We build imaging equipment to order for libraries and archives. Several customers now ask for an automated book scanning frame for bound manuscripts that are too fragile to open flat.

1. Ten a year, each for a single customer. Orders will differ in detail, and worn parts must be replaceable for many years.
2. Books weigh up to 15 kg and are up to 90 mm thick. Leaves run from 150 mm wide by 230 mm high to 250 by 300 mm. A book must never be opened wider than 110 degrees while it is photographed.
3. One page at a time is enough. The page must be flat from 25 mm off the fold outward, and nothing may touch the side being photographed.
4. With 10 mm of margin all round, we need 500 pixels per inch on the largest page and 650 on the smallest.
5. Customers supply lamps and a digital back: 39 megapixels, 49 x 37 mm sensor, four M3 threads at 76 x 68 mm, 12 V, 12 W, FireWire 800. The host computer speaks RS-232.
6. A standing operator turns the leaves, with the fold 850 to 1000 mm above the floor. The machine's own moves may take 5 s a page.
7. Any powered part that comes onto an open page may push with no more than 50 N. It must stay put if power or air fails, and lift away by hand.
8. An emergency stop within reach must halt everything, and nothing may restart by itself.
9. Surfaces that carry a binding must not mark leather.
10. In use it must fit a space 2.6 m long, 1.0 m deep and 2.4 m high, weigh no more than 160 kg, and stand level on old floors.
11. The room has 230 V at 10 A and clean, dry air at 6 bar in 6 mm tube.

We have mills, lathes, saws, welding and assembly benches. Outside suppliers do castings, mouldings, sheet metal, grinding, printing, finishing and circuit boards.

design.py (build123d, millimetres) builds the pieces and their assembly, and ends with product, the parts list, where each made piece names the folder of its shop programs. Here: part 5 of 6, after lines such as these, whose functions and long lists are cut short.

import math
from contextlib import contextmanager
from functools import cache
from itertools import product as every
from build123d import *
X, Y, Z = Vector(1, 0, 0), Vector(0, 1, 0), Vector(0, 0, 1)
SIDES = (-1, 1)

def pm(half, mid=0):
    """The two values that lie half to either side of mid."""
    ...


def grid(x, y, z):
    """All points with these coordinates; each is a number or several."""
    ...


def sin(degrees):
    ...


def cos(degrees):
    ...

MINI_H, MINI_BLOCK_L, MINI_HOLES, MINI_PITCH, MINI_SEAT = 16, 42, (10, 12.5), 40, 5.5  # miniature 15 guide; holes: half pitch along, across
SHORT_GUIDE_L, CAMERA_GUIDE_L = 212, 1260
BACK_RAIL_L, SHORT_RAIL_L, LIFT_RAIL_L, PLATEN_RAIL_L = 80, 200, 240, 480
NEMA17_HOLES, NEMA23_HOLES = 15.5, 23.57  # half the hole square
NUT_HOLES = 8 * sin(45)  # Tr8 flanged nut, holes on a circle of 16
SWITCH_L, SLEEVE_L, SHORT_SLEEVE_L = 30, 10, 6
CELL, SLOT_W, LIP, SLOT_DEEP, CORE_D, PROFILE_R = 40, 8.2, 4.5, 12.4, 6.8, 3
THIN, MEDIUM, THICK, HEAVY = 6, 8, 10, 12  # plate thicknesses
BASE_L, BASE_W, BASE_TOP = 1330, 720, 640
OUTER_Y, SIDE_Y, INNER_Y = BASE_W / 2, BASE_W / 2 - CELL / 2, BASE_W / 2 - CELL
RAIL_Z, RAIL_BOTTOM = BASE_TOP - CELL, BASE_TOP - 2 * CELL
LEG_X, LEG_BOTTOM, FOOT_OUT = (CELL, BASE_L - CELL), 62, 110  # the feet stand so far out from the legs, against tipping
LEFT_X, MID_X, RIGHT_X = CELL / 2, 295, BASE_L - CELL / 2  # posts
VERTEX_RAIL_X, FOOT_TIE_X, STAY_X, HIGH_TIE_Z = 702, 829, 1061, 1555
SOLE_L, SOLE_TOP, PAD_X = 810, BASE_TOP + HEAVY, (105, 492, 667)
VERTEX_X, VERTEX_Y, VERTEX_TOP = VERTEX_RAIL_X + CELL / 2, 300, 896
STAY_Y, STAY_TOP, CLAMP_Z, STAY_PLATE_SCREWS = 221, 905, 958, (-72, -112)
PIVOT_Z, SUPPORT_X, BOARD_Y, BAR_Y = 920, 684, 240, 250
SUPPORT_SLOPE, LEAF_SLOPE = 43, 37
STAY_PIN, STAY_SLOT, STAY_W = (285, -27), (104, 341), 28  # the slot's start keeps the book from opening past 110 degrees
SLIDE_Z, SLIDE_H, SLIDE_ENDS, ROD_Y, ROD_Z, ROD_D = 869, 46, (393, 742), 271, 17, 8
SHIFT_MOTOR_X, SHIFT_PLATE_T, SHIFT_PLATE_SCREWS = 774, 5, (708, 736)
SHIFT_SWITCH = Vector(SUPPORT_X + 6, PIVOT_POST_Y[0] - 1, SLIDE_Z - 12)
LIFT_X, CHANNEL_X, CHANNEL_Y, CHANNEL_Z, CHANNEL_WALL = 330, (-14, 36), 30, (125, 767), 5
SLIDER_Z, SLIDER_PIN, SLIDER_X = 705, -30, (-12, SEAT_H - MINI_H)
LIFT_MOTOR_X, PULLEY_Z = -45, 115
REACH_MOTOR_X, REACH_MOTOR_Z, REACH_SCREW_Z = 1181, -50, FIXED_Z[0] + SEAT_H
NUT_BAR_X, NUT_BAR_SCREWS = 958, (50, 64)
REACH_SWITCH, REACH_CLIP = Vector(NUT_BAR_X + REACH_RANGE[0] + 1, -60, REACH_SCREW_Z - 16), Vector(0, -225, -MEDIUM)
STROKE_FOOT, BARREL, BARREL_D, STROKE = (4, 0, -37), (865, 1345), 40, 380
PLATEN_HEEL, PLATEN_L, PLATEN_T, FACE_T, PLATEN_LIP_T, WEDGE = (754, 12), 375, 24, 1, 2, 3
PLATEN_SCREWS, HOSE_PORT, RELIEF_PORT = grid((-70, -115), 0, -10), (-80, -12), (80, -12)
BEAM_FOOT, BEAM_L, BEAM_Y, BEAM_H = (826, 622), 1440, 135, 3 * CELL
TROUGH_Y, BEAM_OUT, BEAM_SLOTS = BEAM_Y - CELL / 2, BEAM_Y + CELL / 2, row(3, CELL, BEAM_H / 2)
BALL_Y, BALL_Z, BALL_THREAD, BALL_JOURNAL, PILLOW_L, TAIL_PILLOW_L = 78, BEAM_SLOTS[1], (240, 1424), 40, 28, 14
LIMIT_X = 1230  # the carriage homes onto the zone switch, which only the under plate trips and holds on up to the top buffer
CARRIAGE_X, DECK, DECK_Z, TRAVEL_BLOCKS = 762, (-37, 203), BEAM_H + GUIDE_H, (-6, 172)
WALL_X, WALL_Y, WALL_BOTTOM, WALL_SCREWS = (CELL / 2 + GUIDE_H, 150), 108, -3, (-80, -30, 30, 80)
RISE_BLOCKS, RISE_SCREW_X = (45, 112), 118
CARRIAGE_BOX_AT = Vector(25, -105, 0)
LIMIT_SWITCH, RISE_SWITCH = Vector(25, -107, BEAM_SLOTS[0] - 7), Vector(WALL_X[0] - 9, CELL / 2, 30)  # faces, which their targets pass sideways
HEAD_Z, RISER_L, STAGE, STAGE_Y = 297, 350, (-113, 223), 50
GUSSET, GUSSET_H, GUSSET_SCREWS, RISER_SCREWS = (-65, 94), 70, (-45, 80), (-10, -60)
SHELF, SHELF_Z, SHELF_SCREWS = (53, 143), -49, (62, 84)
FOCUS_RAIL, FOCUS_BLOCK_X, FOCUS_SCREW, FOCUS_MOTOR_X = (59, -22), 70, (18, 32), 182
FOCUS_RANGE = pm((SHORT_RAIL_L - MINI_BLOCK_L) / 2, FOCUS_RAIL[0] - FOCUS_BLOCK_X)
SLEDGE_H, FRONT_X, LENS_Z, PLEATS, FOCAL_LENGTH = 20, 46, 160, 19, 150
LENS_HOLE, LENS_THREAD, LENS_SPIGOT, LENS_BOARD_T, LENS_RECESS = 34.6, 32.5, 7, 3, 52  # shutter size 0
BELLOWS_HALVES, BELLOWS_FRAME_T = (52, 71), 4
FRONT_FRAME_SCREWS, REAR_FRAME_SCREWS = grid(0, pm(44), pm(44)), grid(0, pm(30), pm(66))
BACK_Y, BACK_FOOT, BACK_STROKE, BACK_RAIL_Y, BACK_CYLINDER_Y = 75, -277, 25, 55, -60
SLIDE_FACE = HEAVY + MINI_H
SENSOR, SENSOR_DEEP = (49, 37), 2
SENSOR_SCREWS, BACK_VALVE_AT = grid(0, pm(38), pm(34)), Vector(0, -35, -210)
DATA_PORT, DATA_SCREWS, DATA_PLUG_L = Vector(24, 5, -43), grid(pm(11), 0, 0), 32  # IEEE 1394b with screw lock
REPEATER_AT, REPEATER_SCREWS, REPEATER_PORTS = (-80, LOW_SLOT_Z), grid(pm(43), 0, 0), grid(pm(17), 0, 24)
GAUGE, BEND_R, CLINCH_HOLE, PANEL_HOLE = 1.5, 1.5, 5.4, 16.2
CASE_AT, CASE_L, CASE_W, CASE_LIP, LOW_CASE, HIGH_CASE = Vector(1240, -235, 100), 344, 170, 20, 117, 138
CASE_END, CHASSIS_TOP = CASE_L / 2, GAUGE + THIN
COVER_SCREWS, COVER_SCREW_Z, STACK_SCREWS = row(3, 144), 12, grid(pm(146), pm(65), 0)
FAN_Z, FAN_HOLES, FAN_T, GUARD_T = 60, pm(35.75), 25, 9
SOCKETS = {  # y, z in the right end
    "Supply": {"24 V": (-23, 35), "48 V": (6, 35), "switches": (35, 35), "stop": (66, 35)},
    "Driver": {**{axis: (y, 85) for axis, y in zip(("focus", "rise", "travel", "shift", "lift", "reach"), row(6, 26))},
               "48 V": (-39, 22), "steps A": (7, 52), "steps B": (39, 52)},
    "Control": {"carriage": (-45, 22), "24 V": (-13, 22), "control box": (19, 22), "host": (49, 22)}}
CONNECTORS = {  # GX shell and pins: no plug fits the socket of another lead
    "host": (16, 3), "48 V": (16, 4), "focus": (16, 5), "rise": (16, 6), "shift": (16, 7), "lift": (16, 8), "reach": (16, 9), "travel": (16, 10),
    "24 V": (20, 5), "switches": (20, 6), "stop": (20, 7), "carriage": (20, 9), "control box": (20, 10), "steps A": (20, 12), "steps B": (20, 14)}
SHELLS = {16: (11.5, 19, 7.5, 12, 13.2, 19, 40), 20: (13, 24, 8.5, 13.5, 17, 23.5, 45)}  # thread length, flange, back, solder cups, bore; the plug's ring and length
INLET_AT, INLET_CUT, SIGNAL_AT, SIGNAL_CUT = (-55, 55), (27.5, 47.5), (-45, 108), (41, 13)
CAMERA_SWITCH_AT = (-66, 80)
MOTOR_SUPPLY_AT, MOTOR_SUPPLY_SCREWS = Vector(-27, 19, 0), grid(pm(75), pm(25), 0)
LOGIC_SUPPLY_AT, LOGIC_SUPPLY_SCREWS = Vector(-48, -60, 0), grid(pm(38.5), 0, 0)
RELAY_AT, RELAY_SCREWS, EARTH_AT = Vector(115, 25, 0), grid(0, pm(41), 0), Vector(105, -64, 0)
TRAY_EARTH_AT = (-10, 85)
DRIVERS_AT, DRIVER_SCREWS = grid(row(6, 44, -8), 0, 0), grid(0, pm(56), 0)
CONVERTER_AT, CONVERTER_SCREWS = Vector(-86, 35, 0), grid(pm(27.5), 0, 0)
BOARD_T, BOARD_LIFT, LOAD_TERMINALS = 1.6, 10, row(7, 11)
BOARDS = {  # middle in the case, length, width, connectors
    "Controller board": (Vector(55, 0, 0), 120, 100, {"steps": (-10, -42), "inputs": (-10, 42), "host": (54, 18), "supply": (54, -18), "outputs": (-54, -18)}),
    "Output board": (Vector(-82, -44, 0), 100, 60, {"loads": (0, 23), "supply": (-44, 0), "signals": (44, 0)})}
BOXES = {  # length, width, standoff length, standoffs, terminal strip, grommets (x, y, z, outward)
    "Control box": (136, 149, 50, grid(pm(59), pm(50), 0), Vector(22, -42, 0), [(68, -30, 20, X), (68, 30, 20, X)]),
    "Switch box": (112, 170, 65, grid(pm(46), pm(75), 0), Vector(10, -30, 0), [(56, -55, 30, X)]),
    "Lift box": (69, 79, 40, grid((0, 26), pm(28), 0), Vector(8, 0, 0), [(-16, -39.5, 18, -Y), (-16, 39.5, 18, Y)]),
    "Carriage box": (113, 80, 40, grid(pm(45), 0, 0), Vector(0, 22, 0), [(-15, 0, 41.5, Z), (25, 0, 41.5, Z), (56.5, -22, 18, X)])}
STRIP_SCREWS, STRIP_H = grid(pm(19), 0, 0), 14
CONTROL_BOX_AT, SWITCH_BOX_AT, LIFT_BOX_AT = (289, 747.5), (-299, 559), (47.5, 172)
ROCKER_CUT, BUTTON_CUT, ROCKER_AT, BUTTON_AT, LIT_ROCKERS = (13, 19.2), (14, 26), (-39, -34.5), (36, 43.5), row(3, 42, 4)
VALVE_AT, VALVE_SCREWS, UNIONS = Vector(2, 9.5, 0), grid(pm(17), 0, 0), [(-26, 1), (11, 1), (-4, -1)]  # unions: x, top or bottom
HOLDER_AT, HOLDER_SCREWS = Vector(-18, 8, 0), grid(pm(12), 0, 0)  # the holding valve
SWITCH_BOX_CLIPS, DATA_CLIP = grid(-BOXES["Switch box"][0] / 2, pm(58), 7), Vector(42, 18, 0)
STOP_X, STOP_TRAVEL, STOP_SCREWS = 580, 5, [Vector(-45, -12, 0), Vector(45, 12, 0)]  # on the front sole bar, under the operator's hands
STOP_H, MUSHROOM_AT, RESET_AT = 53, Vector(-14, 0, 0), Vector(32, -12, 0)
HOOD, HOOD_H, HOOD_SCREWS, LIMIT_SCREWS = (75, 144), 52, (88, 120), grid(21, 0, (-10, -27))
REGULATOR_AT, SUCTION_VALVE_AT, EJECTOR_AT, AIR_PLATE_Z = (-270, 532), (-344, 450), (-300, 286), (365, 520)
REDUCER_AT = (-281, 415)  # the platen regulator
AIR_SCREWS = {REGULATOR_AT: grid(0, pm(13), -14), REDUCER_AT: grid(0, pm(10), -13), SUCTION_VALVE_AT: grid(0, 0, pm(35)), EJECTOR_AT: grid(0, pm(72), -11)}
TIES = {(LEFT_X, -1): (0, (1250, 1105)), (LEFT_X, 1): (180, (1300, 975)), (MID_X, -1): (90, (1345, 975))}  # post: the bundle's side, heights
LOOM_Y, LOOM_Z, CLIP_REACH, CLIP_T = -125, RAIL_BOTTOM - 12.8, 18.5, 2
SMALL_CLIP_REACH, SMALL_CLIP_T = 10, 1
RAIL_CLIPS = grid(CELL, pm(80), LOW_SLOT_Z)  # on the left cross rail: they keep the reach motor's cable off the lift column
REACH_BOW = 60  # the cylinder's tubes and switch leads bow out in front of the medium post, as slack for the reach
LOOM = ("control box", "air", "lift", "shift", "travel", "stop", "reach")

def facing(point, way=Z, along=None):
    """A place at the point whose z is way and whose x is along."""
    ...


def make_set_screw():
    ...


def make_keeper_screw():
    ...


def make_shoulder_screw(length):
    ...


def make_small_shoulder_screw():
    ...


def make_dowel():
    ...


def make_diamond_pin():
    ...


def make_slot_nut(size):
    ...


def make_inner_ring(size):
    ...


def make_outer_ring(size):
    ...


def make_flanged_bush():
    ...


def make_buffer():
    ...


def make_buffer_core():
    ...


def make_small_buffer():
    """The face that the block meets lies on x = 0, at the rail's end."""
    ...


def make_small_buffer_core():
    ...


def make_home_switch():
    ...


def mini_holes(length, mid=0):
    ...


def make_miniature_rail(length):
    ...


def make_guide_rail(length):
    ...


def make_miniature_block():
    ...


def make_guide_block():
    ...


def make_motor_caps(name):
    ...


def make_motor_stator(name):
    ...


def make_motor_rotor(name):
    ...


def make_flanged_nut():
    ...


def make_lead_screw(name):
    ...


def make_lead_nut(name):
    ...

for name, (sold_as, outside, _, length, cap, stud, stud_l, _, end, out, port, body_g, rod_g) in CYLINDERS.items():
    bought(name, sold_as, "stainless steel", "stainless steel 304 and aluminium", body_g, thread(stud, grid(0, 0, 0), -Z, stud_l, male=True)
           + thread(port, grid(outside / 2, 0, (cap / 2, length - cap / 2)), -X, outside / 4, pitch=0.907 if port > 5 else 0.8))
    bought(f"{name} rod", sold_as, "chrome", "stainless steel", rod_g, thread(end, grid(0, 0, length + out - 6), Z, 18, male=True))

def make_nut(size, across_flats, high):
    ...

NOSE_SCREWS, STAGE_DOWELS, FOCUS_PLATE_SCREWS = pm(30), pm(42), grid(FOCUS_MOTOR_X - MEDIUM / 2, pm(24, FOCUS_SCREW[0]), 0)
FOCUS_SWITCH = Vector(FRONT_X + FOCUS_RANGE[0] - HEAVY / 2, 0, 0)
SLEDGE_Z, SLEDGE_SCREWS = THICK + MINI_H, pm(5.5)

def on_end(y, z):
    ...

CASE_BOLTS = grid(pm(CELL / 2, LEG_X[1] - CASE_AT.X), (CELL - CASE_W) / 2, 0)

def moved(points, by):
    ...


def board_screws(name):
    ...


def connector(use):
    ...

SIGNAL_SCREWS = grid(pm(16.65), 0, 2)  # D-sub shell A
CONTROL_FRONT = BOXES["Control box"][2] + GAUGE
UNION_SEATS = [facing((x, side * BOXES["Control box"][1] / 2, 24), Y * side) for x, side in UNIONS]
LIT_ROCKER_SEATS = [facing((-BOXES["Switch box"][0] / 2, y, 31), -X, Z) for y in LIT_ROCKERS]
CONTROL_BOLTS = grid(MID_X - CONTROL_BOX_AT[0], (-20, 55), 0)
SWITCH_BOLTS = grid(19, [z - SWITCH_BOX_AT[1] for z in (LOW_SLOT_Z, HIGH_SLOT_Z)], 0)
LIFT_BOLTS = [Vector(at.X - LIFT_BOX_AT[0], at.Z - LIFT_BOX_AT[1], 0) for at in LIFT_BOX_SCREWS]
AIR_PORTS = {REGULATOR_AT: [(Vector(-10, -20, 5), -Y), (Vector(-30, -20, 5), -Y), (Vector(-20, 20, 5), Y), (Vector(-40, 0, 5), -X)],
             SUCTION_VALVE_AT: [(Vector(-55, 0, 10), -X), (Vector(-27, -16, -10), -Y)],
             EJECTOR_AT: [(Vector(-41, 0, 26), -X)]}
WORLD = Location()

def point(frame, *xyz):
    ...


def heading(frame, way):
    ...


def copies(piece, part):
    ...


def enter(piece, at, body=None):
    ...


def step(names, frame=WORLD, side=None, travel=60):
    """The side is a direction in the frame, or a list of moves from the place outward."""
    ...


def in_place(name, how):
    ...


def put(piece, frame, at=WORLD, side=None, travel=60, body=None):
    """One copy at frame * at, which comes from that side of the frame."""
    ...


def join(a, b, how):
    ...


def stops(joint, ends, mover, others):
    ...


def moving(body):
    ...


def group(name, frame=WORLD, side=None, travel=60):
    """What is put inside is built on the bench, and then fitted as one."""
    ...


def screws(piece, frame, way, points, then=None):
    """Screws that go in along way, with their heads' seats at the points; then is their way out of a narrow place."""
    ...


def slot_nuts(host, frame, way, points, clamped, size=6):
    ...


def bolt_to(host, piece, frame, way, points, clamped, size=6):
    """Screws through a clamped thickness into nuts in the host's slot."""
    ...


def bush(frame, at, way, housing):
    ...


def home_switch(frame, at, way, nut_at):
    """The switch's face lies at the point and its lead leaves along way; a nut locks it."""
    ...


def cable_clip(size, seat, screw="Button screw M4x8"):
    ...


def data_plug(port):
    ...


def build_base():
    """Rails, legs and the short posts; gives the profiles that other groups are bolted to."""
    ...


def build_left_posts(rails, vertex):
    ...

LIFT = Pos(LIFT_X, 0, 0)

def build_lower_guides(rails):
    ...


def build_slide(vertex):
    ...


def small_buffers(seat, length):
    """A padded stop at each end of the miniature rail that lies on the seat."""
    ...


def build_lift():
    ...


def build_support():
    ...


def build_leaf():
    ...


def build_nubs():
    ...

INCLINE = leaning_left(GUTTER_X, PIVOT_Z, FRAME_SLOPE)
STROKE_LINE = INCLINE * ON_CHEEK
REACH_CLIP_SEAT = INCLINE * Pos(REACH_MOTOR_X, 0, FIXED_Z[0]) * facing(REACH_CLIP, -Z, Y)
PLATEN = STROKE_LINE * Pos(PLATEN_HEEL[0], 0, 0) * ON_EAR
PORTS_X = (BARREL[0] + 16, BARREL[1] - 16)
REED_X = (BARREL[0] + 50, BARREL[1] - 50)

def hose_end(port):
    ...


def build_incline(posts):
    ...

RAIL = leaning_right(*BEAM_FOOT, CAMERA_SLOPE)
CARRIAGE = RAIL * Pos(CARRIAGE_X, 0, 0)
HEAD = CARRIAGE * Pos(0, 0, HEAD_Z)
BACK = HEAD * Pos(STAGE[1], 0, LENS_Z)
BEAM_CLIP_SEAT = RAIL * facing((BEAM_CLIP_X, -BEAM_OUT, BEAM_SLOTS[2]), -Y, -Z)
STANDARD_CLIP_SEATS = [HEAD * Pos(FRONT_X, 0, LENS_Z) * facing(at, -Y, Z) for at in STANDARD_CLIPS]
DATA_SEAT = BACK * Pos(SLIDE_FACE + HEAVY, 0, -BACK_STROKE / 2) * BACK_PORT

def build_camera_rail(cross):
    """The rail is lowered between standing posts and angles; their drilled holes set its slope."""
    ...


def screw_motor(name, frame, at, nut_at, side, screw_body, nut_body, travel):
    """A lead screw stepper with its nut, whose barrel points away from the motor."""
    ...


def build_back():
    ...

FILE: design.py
def build_head():
    lens_board = HEAD * Pos(FRONT_X, 0, LENS_Z)
    with moving("head"):
        with group("camera head", HEAD, Z, 250):
            put("Stage", HEAD)
            for side in SIDES:
                put("Stage gusset", HEAD, Pos(0, side * (STAGE_Y - THICK / 2), 0), -Z)
            screws("Cap screw M4x20", HEAD, -Z, grid(GUSSET_SCREWS, pm(STAGE_Y - THICK / 2), THICK))
            shelf = HEAD * Pos(RISE_SCREW_X, 0, SHELF_Z)
            with group("rise drive", HEAD, -Z):
                put("Rise motor shelf", shelf)
                screw_motor("Rise motor", shelf, Rot(X=180), HEAD_Z + SHELF_Z - DECK_Z - MEDIUM, Z, "rise screw", "carriage", 160)
                screws("Cap screw M3x12", shelf, Z, grid(pm(NEMA17_HOLES), pm(NEMA17_HOLES), -MEDIUM))
            for side in SIDES:
                screws("Cap screw M4x20", HEAD, Y * -side, grid(SHELF_SCREWS, side * STAGE_Y, SHELF_Z - MEDIUM / 2))
        screws("Flat screw M8x30", HEAD, -Z, grid(0, pm(CELL / 2), THICK))
        for side in SIDES:
            bolt_to("Riser-1", "Button screw M6x20", HEAD, Y * -side, grid(0, side * STAGE_Y, RISER_SCREWS), THICK)
        with moving("carriage"):
            screws("Cap screw M3x12", CARRIAGE, Z, grid(pm(NUT_HOLES, RISE_SCREW_X), pm(NUT_HOLES), DECK_Z))

        seat = HEAD * Pos(*FOCUS_RAIL, THICK)
        put("Miniature rail 200", seat, WORLD, Z)
        screws("Cap screw M3x10", seat, -Z, grid(mini_holes(SHORT_RAIL_L), 0, MINI_SEAT))
        home_switch(HEAD, FOCUS_SWITCH + Z * (SLEDGE_Z - 4), -Z, SLEDGE_Z - 4)
        with moving("lens"):
            sledge = HEAD * Pos(FOCUS_BLOCK_X, FOCUS_RAIL[1], SLEDGE_Z)
            guide = put("Miniature block", sledge, Pos(0, 0, -MINI_H), X, 120)
            put("Focus sledge", sledge, WORLD, Z)
            screws("Cap screw M3x16", sledge, -Z, grid(pm(MINI_HOLES[0]), pm(MINI_HOLES[1]), HEAVY))
            with group("lens board", HEAD, Z):
                put("Front standard", lens_board)
                step([enter(piece, lens_board * facing((-HEAVY, 0, 0), -X)) for piece in ("Lens", "Lens glass")], HEAD, -X)
                put("Lens ring", lens_board, facing((LENS_BOARD_T - HEAVY, 0, 0), X), X)
                for clip in STANDARD_CLIP_SEATS:
                    cable_clip(3, clip)
            screws("Cap screw M4x20", sledge, X, grid(FRONT_X - FOCUS_BLOCK_X - HEAVY, SLEDGE_SCREWS, SLEDGE_H / 2))
        stops("focus", FOCUS_RANGE, guide, small_buffers(seat, SHORT_RAIL_L))
        axis = HEAD * Pos(0, *FOCUS_SCREW)
        put("Focus motor plate", axis, Pos(FOCUS_MOTOR_X, 0, 0), Z)
        screws("Cap screw M4x20", HEAD, Z, FOCUS_PLATE_SCREWS)
        screw_motor("Focus motor", axis, facing((FOCUS_MOTOR_X, 0, 0), -X), FOCUS_MOTOR_X - FRONT_X, X, "focus screw", "lens", 320)
        screws("Cap screw M3x12", axis, X, grid(FOCUS_MOTOR_X - MEDIUM, pm(NEMA17_HOLES), pm(NEMA17_HOLES)), then=Z * 80)
        with moving("lens"):
            screws("Cap screw M3x16", axis, X, grid(FRONT_X - HEAVY, pm(NUT_HOLES), pm(NUT_HOLES)), then=-X * 160)
        with group("nose", HEAD, -X, 20):
            bush(axis, (STAGE[0], 0, 0), -X, put("Nose plate", HEAD, Pos(STAGE[0], 0, 0)))
        screws("Cap screw M5x20", HEAD, X, grid(STAGE[0] - MEDIUM, NOSE_SCREWS, THICK / 2))
        with group("framed bellows", HEAD, X):
            bellows = put("Bellows", lens_board, Pos(BELLOWS_FRAME_T, 0, 0))
            join(bellows, put("Front bellows frame", lens_board, WORLD, -X, body="lens"), "glue")
            join(bellows, put("Rear bellows frame", BACK, Pos(-BELLOWS_FRAME_T, 0, 0), X), "glue")
        with moving("lens"):
            screws("Cap screw M3x16", lens_board, X, moved(FRONT_FRAME_SCREWS, -X * HEAVY))
        build_back()


CASES = {name: Pos(CASE_AT + Z * k * LOW_CASE) for k, name in enumerate(SOCKETS)}
BOX_SEATS = {"Control box": facing((CONTROL_BOX_AT[0], -OUTER_Y - THIN, CONTROL_BOX_AT[1]), -Y),
             "Switch box": facing((BASE_L + THIN, *SWITCH_BOX_AT), X),
             "Lift box": LIFT * facing((LIFT_BOX_AT[0], -CHANNEL_Y - THIN, LIFT_BOX_AT[1]), -Y),
             "Carriage box": CARRIAGE * facing(CARRIAGE_BOX_AT + Z * (WALL_BOTTOM - MEDIUM), -Z)}
STOP_SEAT, REPEATER_SEAT = Pos(STOP_X, -SIDE_Y, SOLE_TOP), facing((BASE_L, *REPEATER_AT), X)
SWITCH_CLIP_SEATS = [BOX_SEATS["Switch box"] * facing(at + X * GAUGE, X, Y) for at in SWITCH_BOX_CLIPS]
RAIL_CLIP_SEATS = [facing(at, X, Y) for at in RAIL_CLIPS]
DATA_CLIP_SEAT = BOX_SEATS["Carriage box"] * Pos(DATA_CLIP + Z * (BOXES["Carriage box"][2] + GAUGE))
ZONE_SEAT = RAIL * Pos(LIMIT_X, -BEAM_OUT, 0)


def clinch_nuts(host, frame, way, points):
    for nut in step([enter("Clinch nut", frame * facing(at, way)) for at in points], frame, way, 5):
        join(nut, host, "press")


def bonding_screws(piece, frame, way, points):
    """M4 screws on toothed washers, which cut through the paint."""
    step([enter("Toothed washer", frame * facing(at, -way)) for at in points], frame, -way, 5)
    screws(piece, frame, way, moved(points, -way * 0.5))


def fit_supplies(deck):
    under = deck * Pos(0, 0, -THIN)
    step([enter("Motor supply", deck * Pos(MOTOR_SUPPLY_AT)), enter("Logic supply", deck * Pos(LOGIC_SUPPLY_AT)),
          enter("Stop relay", deck * Pos(RELAY_AT)), enter("Earth tag", deck * Pos(EARTH_AT))], deck, Z)
    screws("Flat screw M4x10", under, Z, moved(MOTOR_SUPPLY_SCREWS, MOTOR_SUPPLY_AT))
    screws("Flat screw M3x10", under, Z, moved(LOGIC_SUPPLY_SCREWS, LOGIC_SUPPLY_AT))
    screws("Cap screw M4x8", deck, -Z, moved(RELAY_SCREWS, RELAY_AT + Z * 4))
    put("Toothed washer", deck, Pos(EARTH_AT + Z * 0.8), Z)
    screws("Cap screw M4x6", deck, -Z, [EARTH_AT + Z * 1.3])


def fit_drivers(deck):
    step([enter("Stepper driver", deck * Pos(at)) for at in DRIVERS_AT], deck, Z)
    screws("Cap screw M4x8", deck, -Z, [at + d + Z * 4 for at in DRIVERS_AT for d in DRIVER_SCREWS])


def fit_boards(deck):
    put("Camera supply", deck, Pos(CONVERTER_AT), Z)
    screws("Flat screw M3x10", deck, Z, moved(CONVERTER_SCREWS, CONVERTER_AT - Z * THIN))
    for name in BOARDS:
        seat = deck * Pos(BOARDS[name][0])
        step([enter("Standoff M3x10", seat * Pos(at)) for at in board_screws(name)], deck, Z, 10)
        put(name, seat, Pos(0, 0, BOARD_LIFT), Z)
        screws("Cap screw M3x6", seat * Pos(0, 0, BOARD_LIFT + BOARD_T), -Z, board_screws(name))


def build_case(name, fit, cover, high):
    case = CASES[name]
    tray = put(f"{name} tray", case, WORLD, Z)
    for side in SIDES:
        clinch_nuts(tray, case, Y * -side, grid(COVER_SCREWS, side * (CASE_W / 2 - 2 * GAUGE), COVER_SCREW_Z))
    with group(f"{name.lower()} chassis", case, Z, high):
        put(f"{name} chassis", case, Pos(0, 0, GAUGE))
        fit(case * Pos(0, 0, CHASSIS_TOP))
    fan = case * facing((-CASE_END, 0, FAN_Z), -X)
    put("Fan", fan, Pos(0, 0, -GAUGE - FAN_T), Vector(heading(fan.inverse(), Z)), high)
    put("Fan guard", fan, WORLD, Z, 10)
    screws("Cap screw M4x40", fan, -Z, grid(FAN_HOLES, FAN_HOLES, GUARD_T))
    step([enter("Nut M4", fan * facing(at, -Z)) for at in grid(FAN_HOLES, FAN_HOLES, -GAUGE - FAN_T)], fan, -Z, 5)
    seats = [case * on_end(*at) for at in SOCKETS[name].values()]
    step([enter(f"Socket {connector(use)}", seat * Pos(0, 0, -GAUGE)) for use, seat in zip(SOCKETS[name], seats)], case, -X, 14)
    step([enter("Panel nut" if CONNECTORS[use][0] == 16 else "Panel nut M20", seat) for use, seat in zip(SOCKETS[name], seats)], case, X, 14)
    if name == "Supply":
        join(put("Mains inlet", case, on_end(*INLET_AT), X, 35), tray, "snap")
        bonding_screws("Button screw M4x8", case, Z, STACK_SCREWS)
        stud = case * facing((CASE_END - GAUGE, *TRAY_EARTH_AT), -X, -Z)
        screws("Button screw M4x8", stud, Z, grid(0, 0, -GAUGE))
        for piece, z in (("Toothed washer", 0), ("Earth tag", 0.5), ("Nut M4", 1.3)):
            put(piece, stud, Pos(0, 0, z), Z, 8)
    else:
        screws("Cap screw M4x12", case, -Z, moved(STACK_SCREWS, Z * CHASSIS_TOP))
    if name == "Control":
        join(put("Signal socket", case, on_end(*SIGNAL_AT), X, 20), tray, "snap")
        join(put("Lit rocker", case, on_end(*CAMERA_SWITCH_AT), X, 25), tray, "snap")
    with group(f"{name.lower()} cover", case, Z, high):
        lid = put(cover, case)
        if cover == "Stacking cover":
            clinch_nuts(lid, case, -Z, moved(STACK_SCREWS, Z * (high - GAUGE)))
    for side in SIDES:
        fit_screws = bonding_screws if name == "Supply" and side > 0 else screws
        fit_screws("Button screw M4x6", case, Y * -side, grid(COVER_SCREWS, side * CASE_W / 2, COVER_SCREW_Z))


def build_cases(leg):
    with group("electronics", WORLD, [Y * 20, X * 400]):
        build_case("Supply", fit_supplies, "Stacking cover", LOW_CASE)
        build_case("Driver", fit_drivers, "Stacking cover", LOW_CASE)
        build_case("Control", fit_boards, "Top cover", HIGH_CASE)
        corners = [facing((CASE_AT.X + at.X, -INNER_Y, CASE_AT.Z), -Z, Y) for at in CASE_BOLTS]
        for corner in corners:
            put("Post gusset", corner, WORLD, Z)
            put("Toothed washer M6", corner, Pos(CELL / 2, 0, THIN), Z, 30)
            screws("Button screw M6x16", corner, -Z, grid(CELL / 2, 0, THIN + 0.7))
    for corner in corners:
        slot_nuts(leg, corner, -X, grid(THIN, 0, CELL / 2), THIN)
        screws("Button screw M6x16", corner, -X, grid(THIN, 0, CELL / 2), then=X * CASE_W)
    step([enter(f"Plug {connector(use)}", CASES[name] * on_end(*at) * Pos(0, 0, -GAUGE))
          for name in SOCKETS for use, at in SOCKETS[name].items() if use != "host"], WORLD, X, 15)
    seat = CASES["Control"] * on_end(*SIGNAL_AT)
    put("Signal plug", seat, WORLD, Z, 15)
    screws("Cap screw M3x20", seat, -Z, moved(SIGNAL_SCREWS, Z * 15))


@contextmanager
def closed_box(name):
    """Fits strip and standoffs, then the pan with what is put into it."""
    seat, (_, _, deep, standoffs, strip, grommets) = BOX_SEATS[name], BOXES[name]
    put("Terminal strip", seat, Pos(strip), Z)
    screws("Cap screw M3x8", seat, -Z, moved(STRIP_SCREWS, strip + Z * 4))
    step([enter(f"Standoff M4x{deep}", seat * Pos(at)) for at in standoffs], seat, Z, 10)
    with group(name.lower(), seat, Z, deep + 10):
        box = put(name, seat)
        for *at, way in grommets:
            put("Grommet", seat, facing(at, way), way, 5)
            in_place(enter("Relief tie", seat * facing(at, way)), "tied")
        yield seat, box
    screws("Button screw M4x8", seat, -Z, moved(standoffs, Z * (deep + GAUGE)))


def clip_on_sheet(seat, head_on_clip):
    """A cable clip on a box's wall, with a screw and a nut."""
    way, head, nut = (-Z, SMALL_CLIP_T, -GAUGE) if head_on_clip else (Z, -GAUGE, SMALL_CLIP_T)
    put("Cable clip 6", seat, WORLD, Z, 10)
    screws("Button screw M4x8", seat, way, grid(0, 0, head))
    put("Nut M4", seat, facing((0, 0, nut), way), way, 8)


def build_boxes(post, cross_rail):
    for name, host, bolts in (("Control box", post, CONTROL_BOLTS), ("Switch box", cross_rail, SWITCH_BOLTS)):
        put(f"{name} plate", BOX_SEATS[name], WORLD, Z)
        bolt_to(host, "Button screw M6x16", BOX_SEATS[name], -Z, bolts, THIN)
    holder = BOX_SEATS["Control box"] * Pos(HOLDER_AT)
    put("Holding valve", holder, WORLD, Z)
    screws("Cap screw M3x8", holder, -Z, moved(HOLDER_SCREWS, Z * 4))
    with closed_box("Control box") as (seat, box):
        front = seat * Pos(0, 0, CONTROL_FRONT)
        put("Platen valve", front, Pos(VALVE_AT - Z * GAUGE), -Z)
        screws("Button screw M3x8", front, -Z, moved(VALVE_SCREWS, VALVE_AT))
        join(put("Rocker", front, Pos(*ROCKER_AT), Z, 25), box, "snap")
        join(step([enter(piece, front * Pos(*BUTTON_AT)) for piece in ("Twin button", "Stop key")], front, Z, 25)[0], box, "snap")
        for union in UNION_SEATS:
            put("Bulkhead union", seat * union, WORLD, Z, 20)
            put("Panel nut", seat * union, Pos(0, 0, -GAUGE - 2), -Z, 15)
    with closed_box("Switch box") as (seat, box):
        for rocker in step([enter("Lit rocker", seat * at) for at in LIT_ROCKER_SEATS], seat, -X, 25):
            join(rocker, box, "snap")
        for clip in SWITCH_CLIP_SEATS:
            clip_on_sheet(clip, False)
    with moving("cradle"):
        put("Lift box plate", BOX_SEATS["Lift box"], WORLD, Z)
        screws("Cap screw M4x10", BOX_SEATS["Lift box"], -Z, LIFT_BOLTS)
        with closed_box("Lift box"):
            pass
    with moving("carriage"), closed_box("Carriage box"):
        clip_on_sheet(DATA_CLIP_SEAT, True)


def build_air_set(leg):
    plate = Pos(-THIN, 0, 0)
    put("Air plate", plate, WORLD, -X)
    bolt_to(leg, "Button screw M6x16", plate, X, grid(0, -SIDE_Y, AIR_PLATE_Z), THIN)
    units = {REGULATOR_AT: (40, "Cap screw M4x45", {"Regulator": WORLD, "Regulator knob": Pos(-20, 0, 0)}),
             REDUCER_AT: (35, "Cap screw M4x40", {"Platen regulator": WORLD}),
             SUCTION_VALVE_AT: (55, "Cap screw M4x60", {"Suction valve": WORLD, "Suction valve coil": WORLD}),
             EJECTOR_AT: (48, "Cap screw M4x55", {"Ejector": WORLD, "Ejector head": WORLD, "Silencer": facing((-24, -85, 2), -Y)})}
    for middle, (width, screw, parts) in units.items():
        seat = plate * Pos(0, *middle)
        with group(next(iter(parts)).lower(), WORLD, -X, 100):
            step([enter(piece, seat * at, "pressure knob" if piece == "Regulator knob" else None) for piece, at in parts.items()])
            for at, way in AIR_PORTS.get(middle, [])[:3]:
                put("Push-in fitting", seat, facing(at, way), way, 10)
        screws(screw, seat, X, moved(AIR_SCREWS[middle], -X * width))
    gauge = plate * Pos(-67, *REGULATOR_AT)
    put("Gauge elbow", gauge, WORLD, -X)
    join(*step([enter("Gauge", gauge), enter("Gauge dial", gauge)], WORLD, Z), "glue")  # the gauge comes with its dial fitted
    hose_end(seat * facing((-24, 85, 2), Y))


def build_electrics(cross, legs, posts, beams):
    build_cases(legs[LEG_X[1], -1])
    build_boxes(posts[MID_X, -1], cross[RIGHT_X])
    build_air_set(legs[LEG_X[0], -1])
    mushroom = STOP_SEAT * Pos(MUSHROOM_AT)
    step([enter("Stop station", STOP_SEAT), enter("Stop collar", mushroom), enter("Stop button", mushroom, "stop button"), enter("Reset button", STOP_SEAT * Pos(RESET_AT))], STOP_SEAT, -Y, 80)
    screws("Cap screw M4x16", STOP_SEAT, -Z, moved(STOP_SCREWS, Z * THIN))
    put("Data repeater", REPEATER_SEAT, WORLD, Z)
    bolt_to(cross[RIGHT_X], "Button screw M4x12", REPEATER_SEAT, -Z, moved(REPEATER_SCREWS, Z * 2), 2, 4)
    data_plug(REPEATER_SEAT * Pos(REPEATER_PORTS[0]))
    slot_nuts(beams[-1], BEAM_CLIP_SEAT, -Z, grid(0, 0, 0), 0, 4)
    cable_clip(6, BEAM_CLIP_SEAT, "Button screw M4x12")
    hood = RAIL * Pos(0, -BEAM_Y, 0)
    put("Cable hood", hood, WORLD, -Y)
    slot_nuts(beams[-1], hood, Z, grid(HOOD_SCREWS, 0, -THIN), THIN)
    screws("Button screw M6x16", hood, Z, grid(HOOD_SCREWS, 0, -THIN), then=Y * 60)
    put("Switch bracket", ZONE_SEAT, WORLD, -Y)
    bolt_to(beams[-1], "Button screw M6x16", ZONE_SEAT, Y, grid(LIMIT_SCREWS[0].X, -THIN, BEAM_SLOTS[0]), THIN)
    put("Zone switch", ZONE_SEAT, WORLD, -Y)
    screws("Cap screw M3x16", ZONE_SEAT, Y, moved(LIMIT_SCREWS, -Y * (THIN + 11)))
    for x in (FOOT_TIE_X, STAY_X):
        clip = Pos(x, LOOM_Y - CLIP_REACH, RAIL_BOTTOM)
        put("Loom clip", clip, WORLD, -Z, 20)
        bolt_to(cross[x], "Button screw M6x12", clip, Z, grid(0, 0, -CLIP_T), CLIP_T)
    for clip in RAIL_CLIP_SEATS:
        slot_nuts(cross[LEFT_X], clip, -Z, grid(0, 0, 0), 0, 4)
        cable_clip(6, clip, "Button screw M4x12")
    for (x, side), (turn, heights) in TIES.items():
        for z in heights:
            in_place(join(enter("Cable tie", Pos(x, side * SIDE_Y, z) * Rot(Z=turn)), posts[x, side], "tie"), "tied")


# ---- Cables and air lines ----

CABLES = []


def via(body, frame, *points):
    """Stations of a cable: x, y, z, and the way it runs where that is fixed."""
    return [[body, point(frame, *p[:3]), *([heading(frame, p[3])] if len(p) > 3 else [])] for p in points]


def free(*points):
    return via("frame", WORLD, *points)


def cable(d, *legs, finish="black rubber"):
    through = [list(station) for leg in legs for station in leg]
    spots = [Vector(station[1]) for station in through]
    runs = [(b - a).normalized() for a, b in zip(spots, spots[1:])]
    for station, before, after in zip(through, runs[:1] + runs, runs + runs[-1:]):
        if len(station) == 2:
            station.append(list((before + after).normalized()))
    CABLES.append({"d": d, "finish": finish, "through": through})


def backward(leg):
    return [[body, at, *[[-v for v in way] for way in ways]] for body, at, *ways in reversed(leg)]


def plug(case, use):
    return via("frame", CASES[case] * on_end(*SOCKETS[case][use]), (0, 0, SHELLS[CONNECTORS[use][0]][6] - GAUGE, Z))


def solder_cups(case, use, aside=0):
    return via("frame", CASES[case] * on_end(*SOCKETS[case][use]), (0, aside, -SHELLS[CONNECTORS[use][0]][3] - GAUGE, Z))


def clipped(body, seat, size):
    return via(body, seat, *[(x, SMALL_CLIP_REACH, size / 2 + SMALL_CLIP_T, X) for x in pm(6)])


def pads(board, header, aside=0):
    middle, _, _, connectors = BOARDS[board]
    x, y = connectors[header]
    return via("frame", CASES["Control"] * Pos(middle + Z * (CHASSIS_TOP + BOARD_LIFT)), (x + aside, y, BOARD_T, Z), (x + aside, y, 22, Z))


def strip(box, body, aside=0):
    return via(body, BOX_SEATS[box] * Pos(BOXES[box][4]), (aside, 0, STRIP_H, Z))


def grommet(box, body, number, aside=(0, 0)):
    *at, way = BOXES[box][5][number]
    return via(body, BOX_SEATS[box] * facing(at, way), (*aside, -9, Z), (*aside, 5, Z))


def loom(name, to_x):
    """Up behind the cases, and to the left under the cross rails."""
    k = LOOM.index(name)
    a, b = (6.2 * cos(60 * k), 6.2 * sin(60 * k)) if k else (0, 0)
    return free((1430, LOOM_Y + a, 150 - b, -X), (1340 - b, LOOM_Y + a, 260, Z), (1340 - b, LOOM_Y + a, 480, Z),
                (1270, LOOM_Y + a, LOOM_Z - b, -X), (to_x, LOOM_Y + a, LOOM_Z - b, -X))


def hanging(case, use, out, low):
    """From a plug, in a loop so far out and so low."""
    y, z = SOCKETS[case][use]
    top = point(CASES[case], 0, 0, z)[2]
    return plug(case, use) + free((out, CASE_AT.Y + y, (top + low) / 2, -Z))

def wire_cases():
    def inside(case, *points):
        return via("frame", CASES[case], *points)

    def bridge(case, a, b, z):
        y = (SOCKETS[case][a][0] + SOCKETS[case][b][0]) / 2
        return backward(solder_cups(case, a)) + inside(case, (142, y, z)) + solder_cups(case, b)
    inlet, fan = CASE_END - 28, (FAN_T + GAUGE - CASE_END, 20, FAN_Z + 36, -X)
    for y, terminal, colour in ((-62, -32, "brown"), (-48, -23, "blue")):
        cable(2.6, inside("Supply", (inlet, y, 69, -X), (72.5, terminal, 29.5, -Z)), finish=f"{colour} plastic")
        cable(2.6, inside("Supply", (70, terminal, 29.5, Z), (40, terminal - 25, 107, -X), (8.5, terminal - 38, 96.5, -Z)), finish=f"{colour} plastic")
    tag = (EARTH_AT.X + 18, EARTH_AT.Y, CHASSIS_TOP + 2.5)
    cable(2.8, inside("Supply", (inlet, -55, 44, -X), (130, -60, 30, -Z), (*tag, -X)), finish="green plastic")
    cable(2.8, inside("Supply", (*tag, X), (138, -25, 30, Z), (CASE_END - GAUGE - 3, TRAY_EARTH_AT[0], TRAY_EARTH_AT[1] - 18, Z)), finish="green plastic")
    cable(4, inside("Supply", (72, 20, 29.5, Z), (92, 8, 90, X), (RELAY_AT.X, 0, 67.5, -Z)), finish="red plastic")
    cable(4, inside("Supply", (8.5, -50, 96.5, Z), (20, -30, 106), (95, 50, 98, X), (146, 34, 70, -Z)), solder_cups("Supply", "switches", 2), finish="red plastic")
    cable(4, bridge("Supply", "switches", "24 V", 18), finish="red plastic")
    for terminal, use in ((10, "48 V"), (40, "24 V")):
        cable(4, inside("Supply", (RELAY_AT.X, terminal, 67.5, Z), (146, SOCKETS["Supply"][use][0] + 8, 62, -Z)), solder_cups("Supply", use), finish="red plastic")
    cable(4, inside("Supply", (RELAY_AT.X, 25, 67.5, Z), (146, 30, 62, -Z)), solder_cups("Supply", "switches"), finish="red plastic")
    cable(3, inside("Supply", (RELAY_AT.X, 52, 67.5, Z), (146, 58, 62, -Z)), solder_cups("Supply", "stop"), finish="yellow plastic")
    cable(2.4, inside("Supply", (RELAY_AT.X, 17, 67.5, Z), (146, -20, 62, -Z)), solder_cups("Supply", "24 V", -3), finish="grey plastic")  # the relay's third contact
    cable(2.4, inside("Supply", (8.5, -54, 96.5, Z), (4, -36, 109), (-30, -20, 108, -X), fan))
    for k, (at, axis) in enumerate(zip(DRIVERS_AT, SOCKETS["Driver"])):
        cable(4, inside("Driver", (at.X, -20 + 8 * k, 83, Z), (at.X + 25, -20 + 8 * k, 106, X)), solder_cups("Driver", axis))
        cable(3, inside("Driver", (at.X, -40, 83, Z), (at.X + 14, -52, 92 + 3 * k, X), (122, -52, 92 + 3 * k, X), (142, -42, 60, -Z)), solder_cups("Driver", "48 V"), finish="red plastic")
        cable(3, inside("Driver", (at.X, 40, 83, Z), (at.X + 14, 50, 92 + 3 * k, X), (122, 50, 92 + 3 * k, X), (140, 40, 75, -Z)), solder_cups("Driver", "steps " + "AB"[k // 3]), finish="grey plastic")
    for axis, use in (("travel", "steps A"), ("shift", "steps B"), ("lift", "steps B"), ("reach", "steps B")):  # switches and brake
        cable(2.4, bridge("Driver", axis, use, 70), finish="grey plastic")
    cable(2.4, backward(solder_cups("Driver", "steps A")), inside("Driver", (146, -20, 42, -Y), (130, -70, 30, -X), (-120, -70, 90, -X), (-138, -20, 104, Y), fan))
    signal = via("frame", CASES["Control"] * on_end(*SIGNAL_AT), (0, 0, -14, Z))
    cable(5, pads("Controller board", "steps"), signal, finish="grey plastic")
    cable(3, pads("Controller board", "inputs"), inside("Control", (100, -20, 100, X)), signal, finish="grey plastic")
    ends = [solder_cups("Control", "control box")] * 3 + [solder_cups("Control", "carriage")] * 3 + [signal]
    for x, end in zip(LOAD_TERMINALS, ends):
        cable(2.4, pads("Output board", "loads", x), inside("Control", (20, x / 3 - 10, 80, X)), end)
    cable(2.4, pads("Controller board", "inputs", 12), inside("Control", (70, 10, 56, X)), solder_cups("Control", "24 V", 3), finish="grey plastic")  # the relay's third contact
    cable(3, pads("Controller board", "host"), solder_cups("Control", "host"), finish="grey plastic")
    cable(3, pads("Controller board", "supply"), solder_cups("Control", "24 V"), finish="red plastic")
    cable(3, pads("Controller board", "outputs"), inside("Control", (-18, -31, 55)), backward(pads("Output board", "signals")), finish="grey plastic")
    cable(3, pads("Output board", "supply"), inside("Control", (0, -25, 80, X)), solder_cups("Control", "24 V"), finish="red plastic")
    for use, aside in (("carriage", -8), ("control box", 8)):
        cable(4, pads("Controller board", "inputs", aside), inside("Control", (70, 10 + aside, 62, X)), solder_cups("Control", use), finish="grey plastic")
    switch = via("frame", CASES["Control"] * on_end(*CAMERA_SWITCH_AT), (0, 5, -18, Z), (0, -5, -18, -Z))
    for y, end in ((25, solder_cups("Control", "24 V")), (45, switch[:1])):
        cable(3, inside("Control", (-44.5, y, 29.5, Z), (30, y - 20, 90, X)), end, finish="red plastic")
    cable(3, switch[1:], inside("Control", (136, -56, 48, -Z)), solder_cups("Control", "carriage"), finish="red plastic")
    cable(2.4, inside("Control", (-44.5, 15, 29.5, Z), (-90, 18, 85), fan))


def wire_stack():
    cable(7, plug("Supply", "48 V"), free((1500, -250, 185, Z)), backward(plug("Driver", "48 V")))
    cable(7, plug("Supply", "24 V"), free((1515, -262, 240, Z)), backward(plug("Control", "24 V")))
    for use, aside, out in (("steps A", -2.5, 1490), ("steps B", 2.5, 1515)):
        cable(4, via("frame", CASES["Control"] * on_end(*SIGNAL_AT), (aside, 0, 36, Z)), free((out, -240 + 6 * aside, 365, -Z)), backward(plug("Driver", use)), finish="grey plastic")
    cable(7, plug("Supply", "switches"), free((1478, -175, 170), (1425, -140, 260, Z), (1385, -140, 450, Z), (1366, -190, 504, -Y)),
          backward(strip("Switch box", "frame", 10) + grommet("Switch box", "frame", 0)))
    box, (lower, upper) = BOX_SEATS["Switch box"], [clipped("frame", seat, 6) for seat in SWITCH_CLIP_SEATS]
    clips = (via("frame", box, (-34, -71, 18, -X)) + lower + via("frame", box, (-30, -40, 14, X), (-20, -38, 23, Z)), [],
             via("frame", box, (-34, 71, 18, -X)) + backward(upper) + via("frame", box, (-30, 40, 14, X), (-20, 44, 23, Z)))
    for k, (seat, clip) in enumerate(zip(LIT_ROCKER_SEATS, clips)):
        cable(4, strip("Switch box", "frame", -12 + 6 * k), clip, via("frame", BOX_SEATS["Switch box"] * seat, (0, 0, -18, Z)), finish="red plastic")
    cable(6, plug("Supply", "stop"), free((1480, -150, 140, Y)), loom("stop", 640), free((492, -308, 590, Z), (492, -308, 650, Z)), via("frame", STOP_SEAT, (-52, 18, 28, X)))


def wire_cradle():
    cable(6, hanging("Driver", "shift", 1512, 130), loom("shift", 960), free((885, -170, 580), (860, -175, 665)), backward(clipped("frame", BEAM_CLIP_SEAT, 6)),
          free((782, -205, 750, -Y), (SHIFT_MOTOR_X, -ROD_Y + 12, 813, Z)))
    cable(3, free((SHIFT_MOTOR_X - 6, -ROD_Y + 14, 813, -Z), (765, -200, 765, Y), (740, 150, 830, Y), (*SHIFT_SWITCH - Y * SWITCH_L, Y)))
    cable(6, hanging("Driver", "lift", 1500, 150), loom("lift", 780), free((700, -30, 525), (600, 50, 500), (470, 10, 515)), via("cradle", LIFT, (30, -50, 450, -Z), (30, -55, 260, -Z)),
          backward(strip("Lift box", "cradle", 6) + grommet("Lift box", "cradle", 1, (-2, 0))))
    cable(5, strip("Lift box", "cradle", -6), grommet("Lift box", "cradle", 0), via("cradle", LIFT, (-15, -55, 62, -X), (-62, -55, 130, Z), (LIFT_MOTOR_X, -28.2, 193, Y)))
    cable(3, strip("Lift box", "cradle"), grommet("Lift box", "cradle", 1, (3, 0)),
          via("cradle", LIFT, (46, -38, 270, Z), (44, 36, 380, Z), (20, 36, 450, Z), (5, 65, 690, Z), (0, 19 + SWITCH_L, SLIDER_Z + 14, -Y)))
    cable(6, hanging("Driver", "travel", 1505, 110), loom("travel", 1030), via("frame", RAIL, (135, -84, -58, Z), (135, -112, -28, -Y), (109, -138, -28, -X), (83, -112, -28, Y), (83, -60, -20, Y), (81, BALL_Y, BALL_Z - 28.2, Z)))
    cable(3, via("frame", RAIL, (78, BALL_Y - 6, BALL_Z - 28.2, -Z), (55, BALL_Y, BALL_Z - 28, Z)))
    cable(3, via("frame", RAIL, (85, BALL_Y - 6, BALL_Z - 28.2, -Z), (100, -40, -16, -Y), (150, -100, -8), (200, -BEAM_Y, -4), (260, -BEAM_Y, 4, X), (BEAM_L, -BEAM_Y, 4, X),  # in the beam's slots
                 (BEAM_L, 4 - BEAM_OUT, BEAM_SLOTS[0], -X), (1330, 4 - BEAM_OUT, BEAM_SLOTS[0], -X), (1295, -BEAM_OUT - 5, BEAM_SLOTS[0], -X)), via("frame", ZONE_SEAT, (31, -12, -8, -X)))


def wire_platen():
    cross_rail = [station for seat in RAIL_CLIP_SEATS for station in clipped("frame", seat, 6)]
    rear_post = free((50, 200, 620), (LEFT_X, 310, 900, Z), (LEFT_X, 310, 1300, Z))
    outside = free((-30, 300, 1385), (-135, 290, 1530), (-190, 285, 1640, Z), (-160, 272, 1740))  # clear of the support's swing
    cable(6, hanging("Driver", "reach", 1490, 170), loom("reach", 200), cross_rail, rear_post, outside, clipped("frame", REACH_CLIP_SEAT, 6),
          via("frame", INCLINE, (REACH_MOTOR_X - 30, -130, -70), (REACH_MOTOR_X - 66, -35, REACH_MOTOR_Z - 48, Y), (REACH_MOTOR_X - 28.2, 0, REACH_MOTOR_Z - 48, X)))
    cable(3, via("frame", INCLINE, (REACH_MOTOR_X - 28.2, 6, REACH_MOTOR_Z - 48, -X), (1110, 10, -70), (1070, -40, -8, -X), (REACH_SWITCH.X + 18, REACH_SWITCH.Y, -13, -X), (*REACH_SWITCH - Z * SWITCH_L, Z)))
    box = BOX_SEATS["Control box"]
    cable(6, hanging("Control", "control box", 1520, 130), loom("control box", 620), free((470, -308, 590, Z), (462, -308, 680, Z), (410, -380, 718, -X)), backward(strip("Control box", "frame", 10) + grommet("Control box", "frame", 0, (2, 0))))
    for aside, at, depth in ((-12, ROCKER_AT, 18), (-4, BUTTON_AT, 22), (-8, (-45, VALVE_AT.Y), 19), (0, (49, VALVE_AT.Y), 19)):
        cable(2.4, strip("Control box", "frame", aside), via("frame", box, (at[0] * 0.8, at[1] - 28, 20), (*at, CONTROL_FRONT - depth, Z)))
    cable(3, strip("Control box", "frame", 4), grommet("Control box", "frame", 0, (-3, 0)), free((405, -380, 712, X), (452, -308, 676, -Z), (452, -308, 580, -Z), (400, -312, 554, -X), (60, -312, 554, -X), (10, -312, 558, -X), (-14, -312, 558, -X), (-35, -333, 570, -Y)))
    for k, x in enumerate(REED_X):
        cable(3, strip("Control box", "frame", 13), grommet("Control box", "frame", 1, (4 * k - 2, 0)),
              free((372, -340, 830 + 5 * k), (325, -312, 900), (MID_X + 4 * k, -316, 960, Z), (MID_X + 4 * k, -316, 1430, Z), (245 + 4 * k, -316 - REACH_BOW, 1505)),
              via("platen frame", STROKE_LINE, (800, 235, 30 + 4 * k), (850, 70, 24), (880, 34 + 4 * k, 6 * k, X), (x - 12, BARREL_D / 2 + 4, 0, X)))


def wire_camera():
    box = "Carriage box"
    for k, (case, use) in enumerate((("Driver", "focus"), ("Driver", "rise"), ("Control", "carriage"))):
        y = -290 + 7 * k
        cable(6, plug(case, use), free((1505 - 12 * k, y, 250, -Z), (1462 - 6 * k, y, 120 - 10 * k, -Z), (1500, y + 30, 88 - 12 * k, X), (1560, y + 100, 200, Z),
                                       (1560 + 2 * k, y + 110, 430, Z), (1524 + 2 * k, y + 110, 660, Z), (1526 - 3 * k, y + 110, 800), (1514, y + 120, 970, Z)),
              backward(strip(box, "carriage", 4 * k) + grommet(box, "carriage", k // 2, (3 * (k - 0.5) * 2 * (k < 2), 0))))
    up = [(112, -72, -20), (RISE_SCREW_X, -60, 40, Z), (RISE_SCREW_X, -60, DECK_Z + 20, Z)]
    ends = [via("head", HEAD, (165, -50, -50), (RISE_SCREW_X + 21.2, -5, SHELF_Z + 34, -X)),  # rise motor
            via("head", HEAD, (185, -68, -30, Z), (205, -45, 32), (FOCUS_MOTOR_X + 34, FOCUS_SCREW[0] - 21.2, FOCUS_SCREW[1], Y)),
            via("head", HEAD, (60, -75, -82, -X), (-45, -58, -86), (FOCUS_SWITCH.X, 0, SLEDGE_Z - 4 - SWITCH_L, Z)),
            via("head", BACK, (-4, BACK_VALVE_AT.Y, BACK_VALVE_AT.Z - 45, Z)),
            via("head", HEAD, (170, -75, -30, Z), (130, -78, 40)) + [station for seat in STANDARD_CLIP_SEATS for station in clipped("lens", seat, 3)]
            + via("lens", HEAD, (FRONT_X - HEAVY - 6, -54, 135, Z), (FRONT_X - HEAVY - 6, -38, LENS_Z, Y)),  # shutter
            via("head", BACK, (5, -20, -262, X), (62, -20, -200, Z)) + via("back", BACK, (62, -20, -43 - BACK_STROKE / 2, Z))]
    for k, end in enumerate(ends):
        a, b = 3.6 * cos(60 * k), 3.6 * sin(60 * k)
        cable(3.4, strip(box, "carriage", -12 + 3 * k), grommet(box, "carriage", 2, (a, b)), via("carriage", CARRIAGE * Pos(b, a, 0), *up), end)
    cable(6, via("frame", REPEATER_SEAT * Pos(REPEATER_PORTS[0]), (0, 0, DATA_PLUG_L, Z)),  # the digital back's data, in one screened length
          free((1408, -100, 530, -Z), (1412, -110, 300, -Z), (1500, -145, 190, X), (1566, -148, 430, Z), (1528, -148, 660, Z), (1510, -142, 960, Z), (1478, -135, 1050, Z)),
          clipped("carriage", DATA_CLIP_SEAT, 6), via("carriage", CARRIAGE, (100, -120, -52), (RISE_SCREW_X + 8, -75, -15, Z), (RISE_SCREW_X + 8, -68, DECK_Z + 20, Z)),
          via("head", BACK, (5, 20, -262, X), (64, DATA_PORT.Y, -200, Z)), via("back", DATA_SEAT, (0, 0, DATA_PLUG_L, -Z)))
    cable(3, strip(box, "carriage", 13), grommet(box, "carriage", 2), via("carriage", CARRIAGE, (104, -83, -5, Z), (*RISE_SWITCH + X * SWITCH_L, -X)))
    cable(3, strip(box, "carriage", 10), via("carriage", CARRIAGE, (*LIMIT_SWITCH - Z * (SWITCH_L + 12), Z), (*LIMIT_SWITCH - Z * SWITCH_L, Z)))


def plumb():
    def port(unit, number):
        at, way = AIR_PORTS[unit][number]
        return via("frame", Pos(-THIN, *unit) * facing(at, way), (0, 0, 4, Z), (0, 0, 14, Z))

    def union(number):
        return via("frame", BOX_SEATS["Control box"] * UNION_SEATS[number], (0, 0, 2, Z), (0, 0, 12, Z))
    cable(6, port(REGULATOR_AT, 1), free((-78, -325, 525), (-98, -342, 485, -Z)), backward(port(SUCTION_VALVE_AT, 0)))
    cable(6, port(SUCTION_VALVE_AT, 1), free((-74, -405, 400), (-116, -345, 328)), backward(port(EJECTOR_AT, 0)))
    reducer, box = Pos(-THIN, *REDUCER_AT), BOX_SEATS["Control box"]
    cable(6, free((-135, -200, 215), (-62, -195, 300), (-40, -200, 490, Z)), backward(port(REGULATOR_AT, 2)))  # shop air
    cable(6, port(REGULATOR_AT, 0), free((-26, -321, 515, -Z), (-32, -320, 440, -Z)), via("frame", reducer, (-26, -15, 2, Y)))
    cable(6, via("frame", reducer, (-9, -15, 2, -Y)), free((-14, -320, 440, Z), (-13, -322, 510, Z), (-15, -345, 539, -Y), (20, -372, 540, X), (160, -380, 545), (265, -390, 605)), backward(union(2)))
    (rod_x, _), _, (feed_x, _) = UNIONS
    cable(6, via("frame", box, (feed_x, -70, 24, Y), (feed_x, -58, 24, Y), (-2, VALVE_AT.Y - 13.5, 40, Y)))
    cable(6, via("frame", box, (-13, VALVE_AT.Y + 13.5, 40, Y), (-36, 44, 38, -X), (-57, 20, 18, -Y), (-56, -14, 14, -Y), (-37, -32, 14, X), (HOLDER_AT.X, HOLDER_AT.Y - 20, 14, Y)))  # lift
    cable(6, via("frame", box, (6, VALVE_AT.Y + 13.5, 40, Y), (14, 42, 24, -Z), (18, 26, 10, -Y), (HOLDER_AT.X + 7.5, HOLDER_AT.Y, 14, -X)))  # pilot
    cable(6, via("frame", box, (HOLDER_AT.X, HOLDER_AT.Y + 20, 14, Y), (rod_x, 58, 24, Y), (rod_x, 70, 24, Y)))
    arcs = ([(800, 130, 75)], [(815, 150, 110), (1060, 40, 125), (1170, 0, 80)])
    for number, (x, arc) in enumerate(zip(PORTS_X, arcs)):
        y = -SIDE_Y + 7 * number - 3.5
        cable(6, union(number), free((268, -378, 862), (266, y, 885, Z), (266, y, 1345, Z), (230, y - REACH_BOW, 1480)), via("platen frame", STROKE_LINE, *arc, (x - 22, 0, 30, X), (x - 8, 0, 30, X)))
    cable(4, via("frame", reducer, (-18, 15, 2, Y)), free((10, -232, 440, X), (120, -150, 530, X)), backward(loom("air", 620)),
          free((1560, -158, 220, Z), (1572, -158, 430, Z), (1530, -158, 660, Z), (1518, -150, 970, Z)),
          via("carriage", CARRIAGE, (130, -50, -30), (RISE_SCREW_X + 8, -52, DECK_Z + 20, Z)), via("head", BACK, (-20, BACK_VALVE_AT.Y, BACK_VALVE_AT.Z - 25, X)))
    for k, z in enumerate((7, 70)):
        cable(4, via("head", BACK, (-10, BACK_VALVE_AT.Y + 8, BACK_VALVE_AT.Z - 25 + 25 * k, Y), (-8, 10 * k, -255), (25, 10 * k, -266 + 5 * k), (SLIDE_FACE + HEAVY / 2, BACK_CYLINDER_Y + 18, BACK_FOOT + z, -Y)))
    cable(18, via("platen", PLATEN, (12, *HOSE_PORT, X), (60, *HOSE_PORT, X)), via("platen frame", INCLINE, (NUT_BAR_X + 40, HOSE_PORT[0], 100, X)),
          free((-75, 80, 1813), (-150, 95, 1830), (-220, 100, 1803), (-272, 50, 1735), (-300, -100, 1620), (-280, -345, 1540),
               (-265, -435, 1445), (-210, -470, 1420), (-145, -455, 1410), (-56, -305, 1364),  # the loop pays out the platen's stroke, in front of the support's swing
               (LEFT_X, -309, 1250, -Z), (LEFT_X, -298, 1160, -Z), (LEFT_X, -309, 1105), (-12, -300, 950, -Z), (-14, -280, 780), (-16, -200, 620), (-24, -120, 360, -Z),
               (-THIN - 24, EJECTOR_AT[0] + 97, EJECTOR_AT[1] + 2, -Y)), finish="#d6d6d2 plastic")


def joint(name, kind, on, moves, frame, at, way, **more):
    return {"name": name, "type": kind, "on": on, "moves": moves, "at": point(frame, *at), "axis": heading(frame, way), **more}


def spindle(name, on, frame, at, way):
    return joint(name, "hinge", on, name, frame, at, way)


def screw_couple(screw, slide, lead, between):
    return {"follows": screw, "drive": slide, "ratio": -360 / lead, "between": between, "unit": True}


def drive(slide, fixed, moved, rated, peak, speed, **more):
    return {"joint": slide, "by": [fixed, moved], "rated": rated, "peak": peak, "speed": speed, **more}


def leaf_angle(reach):
    """How far the leaf has turned when the clamp lies so far along its stay."""
    pin, clamp = Vector(*STAY_PIN), Vector(STAY_X - VERTEX_X, CLAMP_Z - PIVOT_Z)
    spread = math.acos((pin.length ** 2 + clamp.length ** 2 - reach ** 2) / (2 * pin.length * clamp.length))
    return math.degrees(math.atan2(clamp.Y, clamp.X) + spread - math.atan2(pin.Y, pin.X)) - LEAF_SLOPE


def sharp_focus(travel):
    """The focus move that images the lowered platen's face on the sensor."""
    page = (HEAD.inverse() * STROKE_LINE * Pos(PLATEN_HEEL[0] - STROKE, 0, PLATEN_HEEL[1])).position.X
    sensor, lens = STAGE[1] + SLIDE_FACE + HEAVY + SENSOR_DEEP, FRONT_X - HEAVY - 7
    span = sensor + travel - page
    return round(sensor - lens - span / 2 + math.sqrt(span ** 2 / 4 - FOCAL_LENGTH * span), 1)


if __name__ == "__main__":
    rails, cross, legs, vertex = build_base()
    build_lower_guides(rails)
    build_lift()
    build_slide(vertex)
    build_nubs()
    build_support()
    posts = build_left_posts(rails, vertex)
    beams = build_camera_rail(cross)
    build_leaf()
    build_incline(posts)
    build_head()
    build_electrics(cross, legs, posts, beams)
    for lay in (wire_cases, wire_stack, wire_cradle, wire_platen, wire_camera, plumb):
        lay()

    assembly = Compound(children=[
        *copies("Set screw M3x5", make_set_screw()),  # Set screw M3x5
        *copies("Keeper screw", make_keeper_screw()),  # Keeper screw
        *copies("Shoulder screw 8x8", make_shoulder_screw(8)),  # Shoulder screw 8x8
        *copies("Shoulder screw 8x35", make_shoulder_screw(35)),  # Shoulder screw 8x35
        *copies("Shoulder screw 8x40", make_shoulder_screw(40)),  # Shoulder screw 8x40
        *copies("Shoulder screw 8x70", make_shoulder_screw(70)),  # Shoulder screw 8x70
        *copies("Shoulder screw 5x8", make_small_shoulder_screw()),  # Shoulder screw 5x8
        *copies("Dowel 4x16", make_dowel()),  # Dowel 4x16
        *copies("Diamond pin 4x16", make_diamond_pin()),  # Diamond pin 4x16
        *copies("Slot nut M4", make_slot_nut(4)),  # Slot nut M4
        *copies("Slot nut M6", make_slot_nut(6)),  # Slot nut M6
        *copies("Slot nut M8", make_slot_nut(8)),  # Slot nut M8
        *copies("Bearing 686 inner ring", make_inner_ring(686)),  # Bearing 686 inner ring
        *copies("Bearing 608 inner ring", make_inner_ring(608)),  # Bearing 608 inner ring
        *copies("Bearing 6002 inner ring", make_inner_ring(6002)),  # Bearing 6002 inner ring
        *copies("Bearing 686 outer ring", make_outer_ring(686)),  # Bearing 686 outer ring
        *copies("Bearing 608 outer ring", make_outer_ring(608)),  # Bearing 608 outer ring
        *copies("Bearing 6002 outer ring", make_outer_ring(6002)),  # Bearing 6002 outer ring
        *copies("Flanged bush", make_flanged_bush()),  # Flanged bush
        *copies("Buffer", make_buffer()),  # Buffer
        *copies("Small buffer", make_small_buffer()),  # Small buffer
        *copies("Buffer core", make_buffer_core()),  # Buffer core
        *copies("Small buffer core", make_small_buffer_core()),  # Small buffer core
        *copies("Home switch", make_home_switch()),  # Home switch
        *copies("Miniature rail 80", make_miniature_rail(BACK_RAIL_L)),  # Miniature rail 80
        *copies("Miniature rail 200", make_miniature_rail(SHORT_RAIL_L)),  # Miniature rail 200
        *copies("Miniature rail 240", make_miniature_rail(LIFT_RAIL_L)),  # Miniature rail 240
        *copies("Miniature rail 480", make_miniature_rail(PLATEN_RAIL_L)),  # Miniature rail 480
        *copies("Guide rail 212", make_guide_rail(SHORT_GUIDE_L)),  # Guide rail 212
        *copies("Guide rail 1260", make_guide_rail(CAMERA_GUIDE_L)),  # Guide rail 1260
        *copies("Miniature block", make_miniature_block()),  # Miniature block
        *copies("Guide block", make_guide_block()),  # Guide block
        *copies("Shift motor caps", make_motor_caps("Shift motor")),  # Shift motor caps
        *copies("Reach motor caps", make_motor_caps("Reach motor")),  # Reach motor caps
        *copies("Large motor caps", make_motor_caps("Large motor")),  # Large motor caps
        *copies("Rise motor caps", make_motor_caps("Rise motor")),  # Rise motor caps
        *copies("Focus motor caps", make_motor_caps("Focus motor")),  # Focus motor caps
        *copies("Shift motor stator", make_motor_stator("Shift motor")),  # Shift motor stator
        *copies("Reach motor stator", make_motor_stator("Reach motor")),  # Reach motor stator
        *copies("Large motor stator", make_motor_stator("Large motor")),  # Large motor stator
        *copies("Rise motor stator", make_motor_stator("Rise motor")),  # Rise motor stator
        *copies("Focus motor stator", make_motor_stator("Focus motor")),  # Focus motor stator
        *copies("Shift motor rotor", make_motor_rotor("Shift motor")),  # Shift motor rotor
        *copies("Reach motor rotor", make_motor_rotor("Reach motor")),  # Reach motor rotor
        *copies("Large motor rotor", make_motor_rotor("Large motor")),  # Large motor rotor
        *copies("Rise motor rotor", make_motor_rotor("Rise motor")),  # Rise motor rotor
        *copies("Focus motor rotor", make_motor_rotor("Focus motor")),  # Focus motor rotor
        *copies("Rise motor nut", make_flanged_nut()),  # Rise motor nut
        *copies("Focus motor nut", make_flanged_nut()),  # Focus motor nut
        *copies("Shift screw", make_lead_screw("Shift")),  # Shift screw
        *copies("Lift screw", make_lead_screw("Lift")),  # Lift screw
        *copies("Reach screw", make_lead_screw("Reach")),  # Reach screw
        *copies("Lock nut 6", make_nut(6, 10, 5)),  # Lock nut 6
        *copies("Lock nut 8", make_nut(8, 13, 5)),  # Lock nut 8
        *copies("Shift nut", make_lead_nut("Shift")),  # Shift nut
        *copies("Lift nut", make_lead_nut("Lift")),  # Lift nut
        *copies("Reach nut", make_lead_nut("Reach")),  # Reach nut
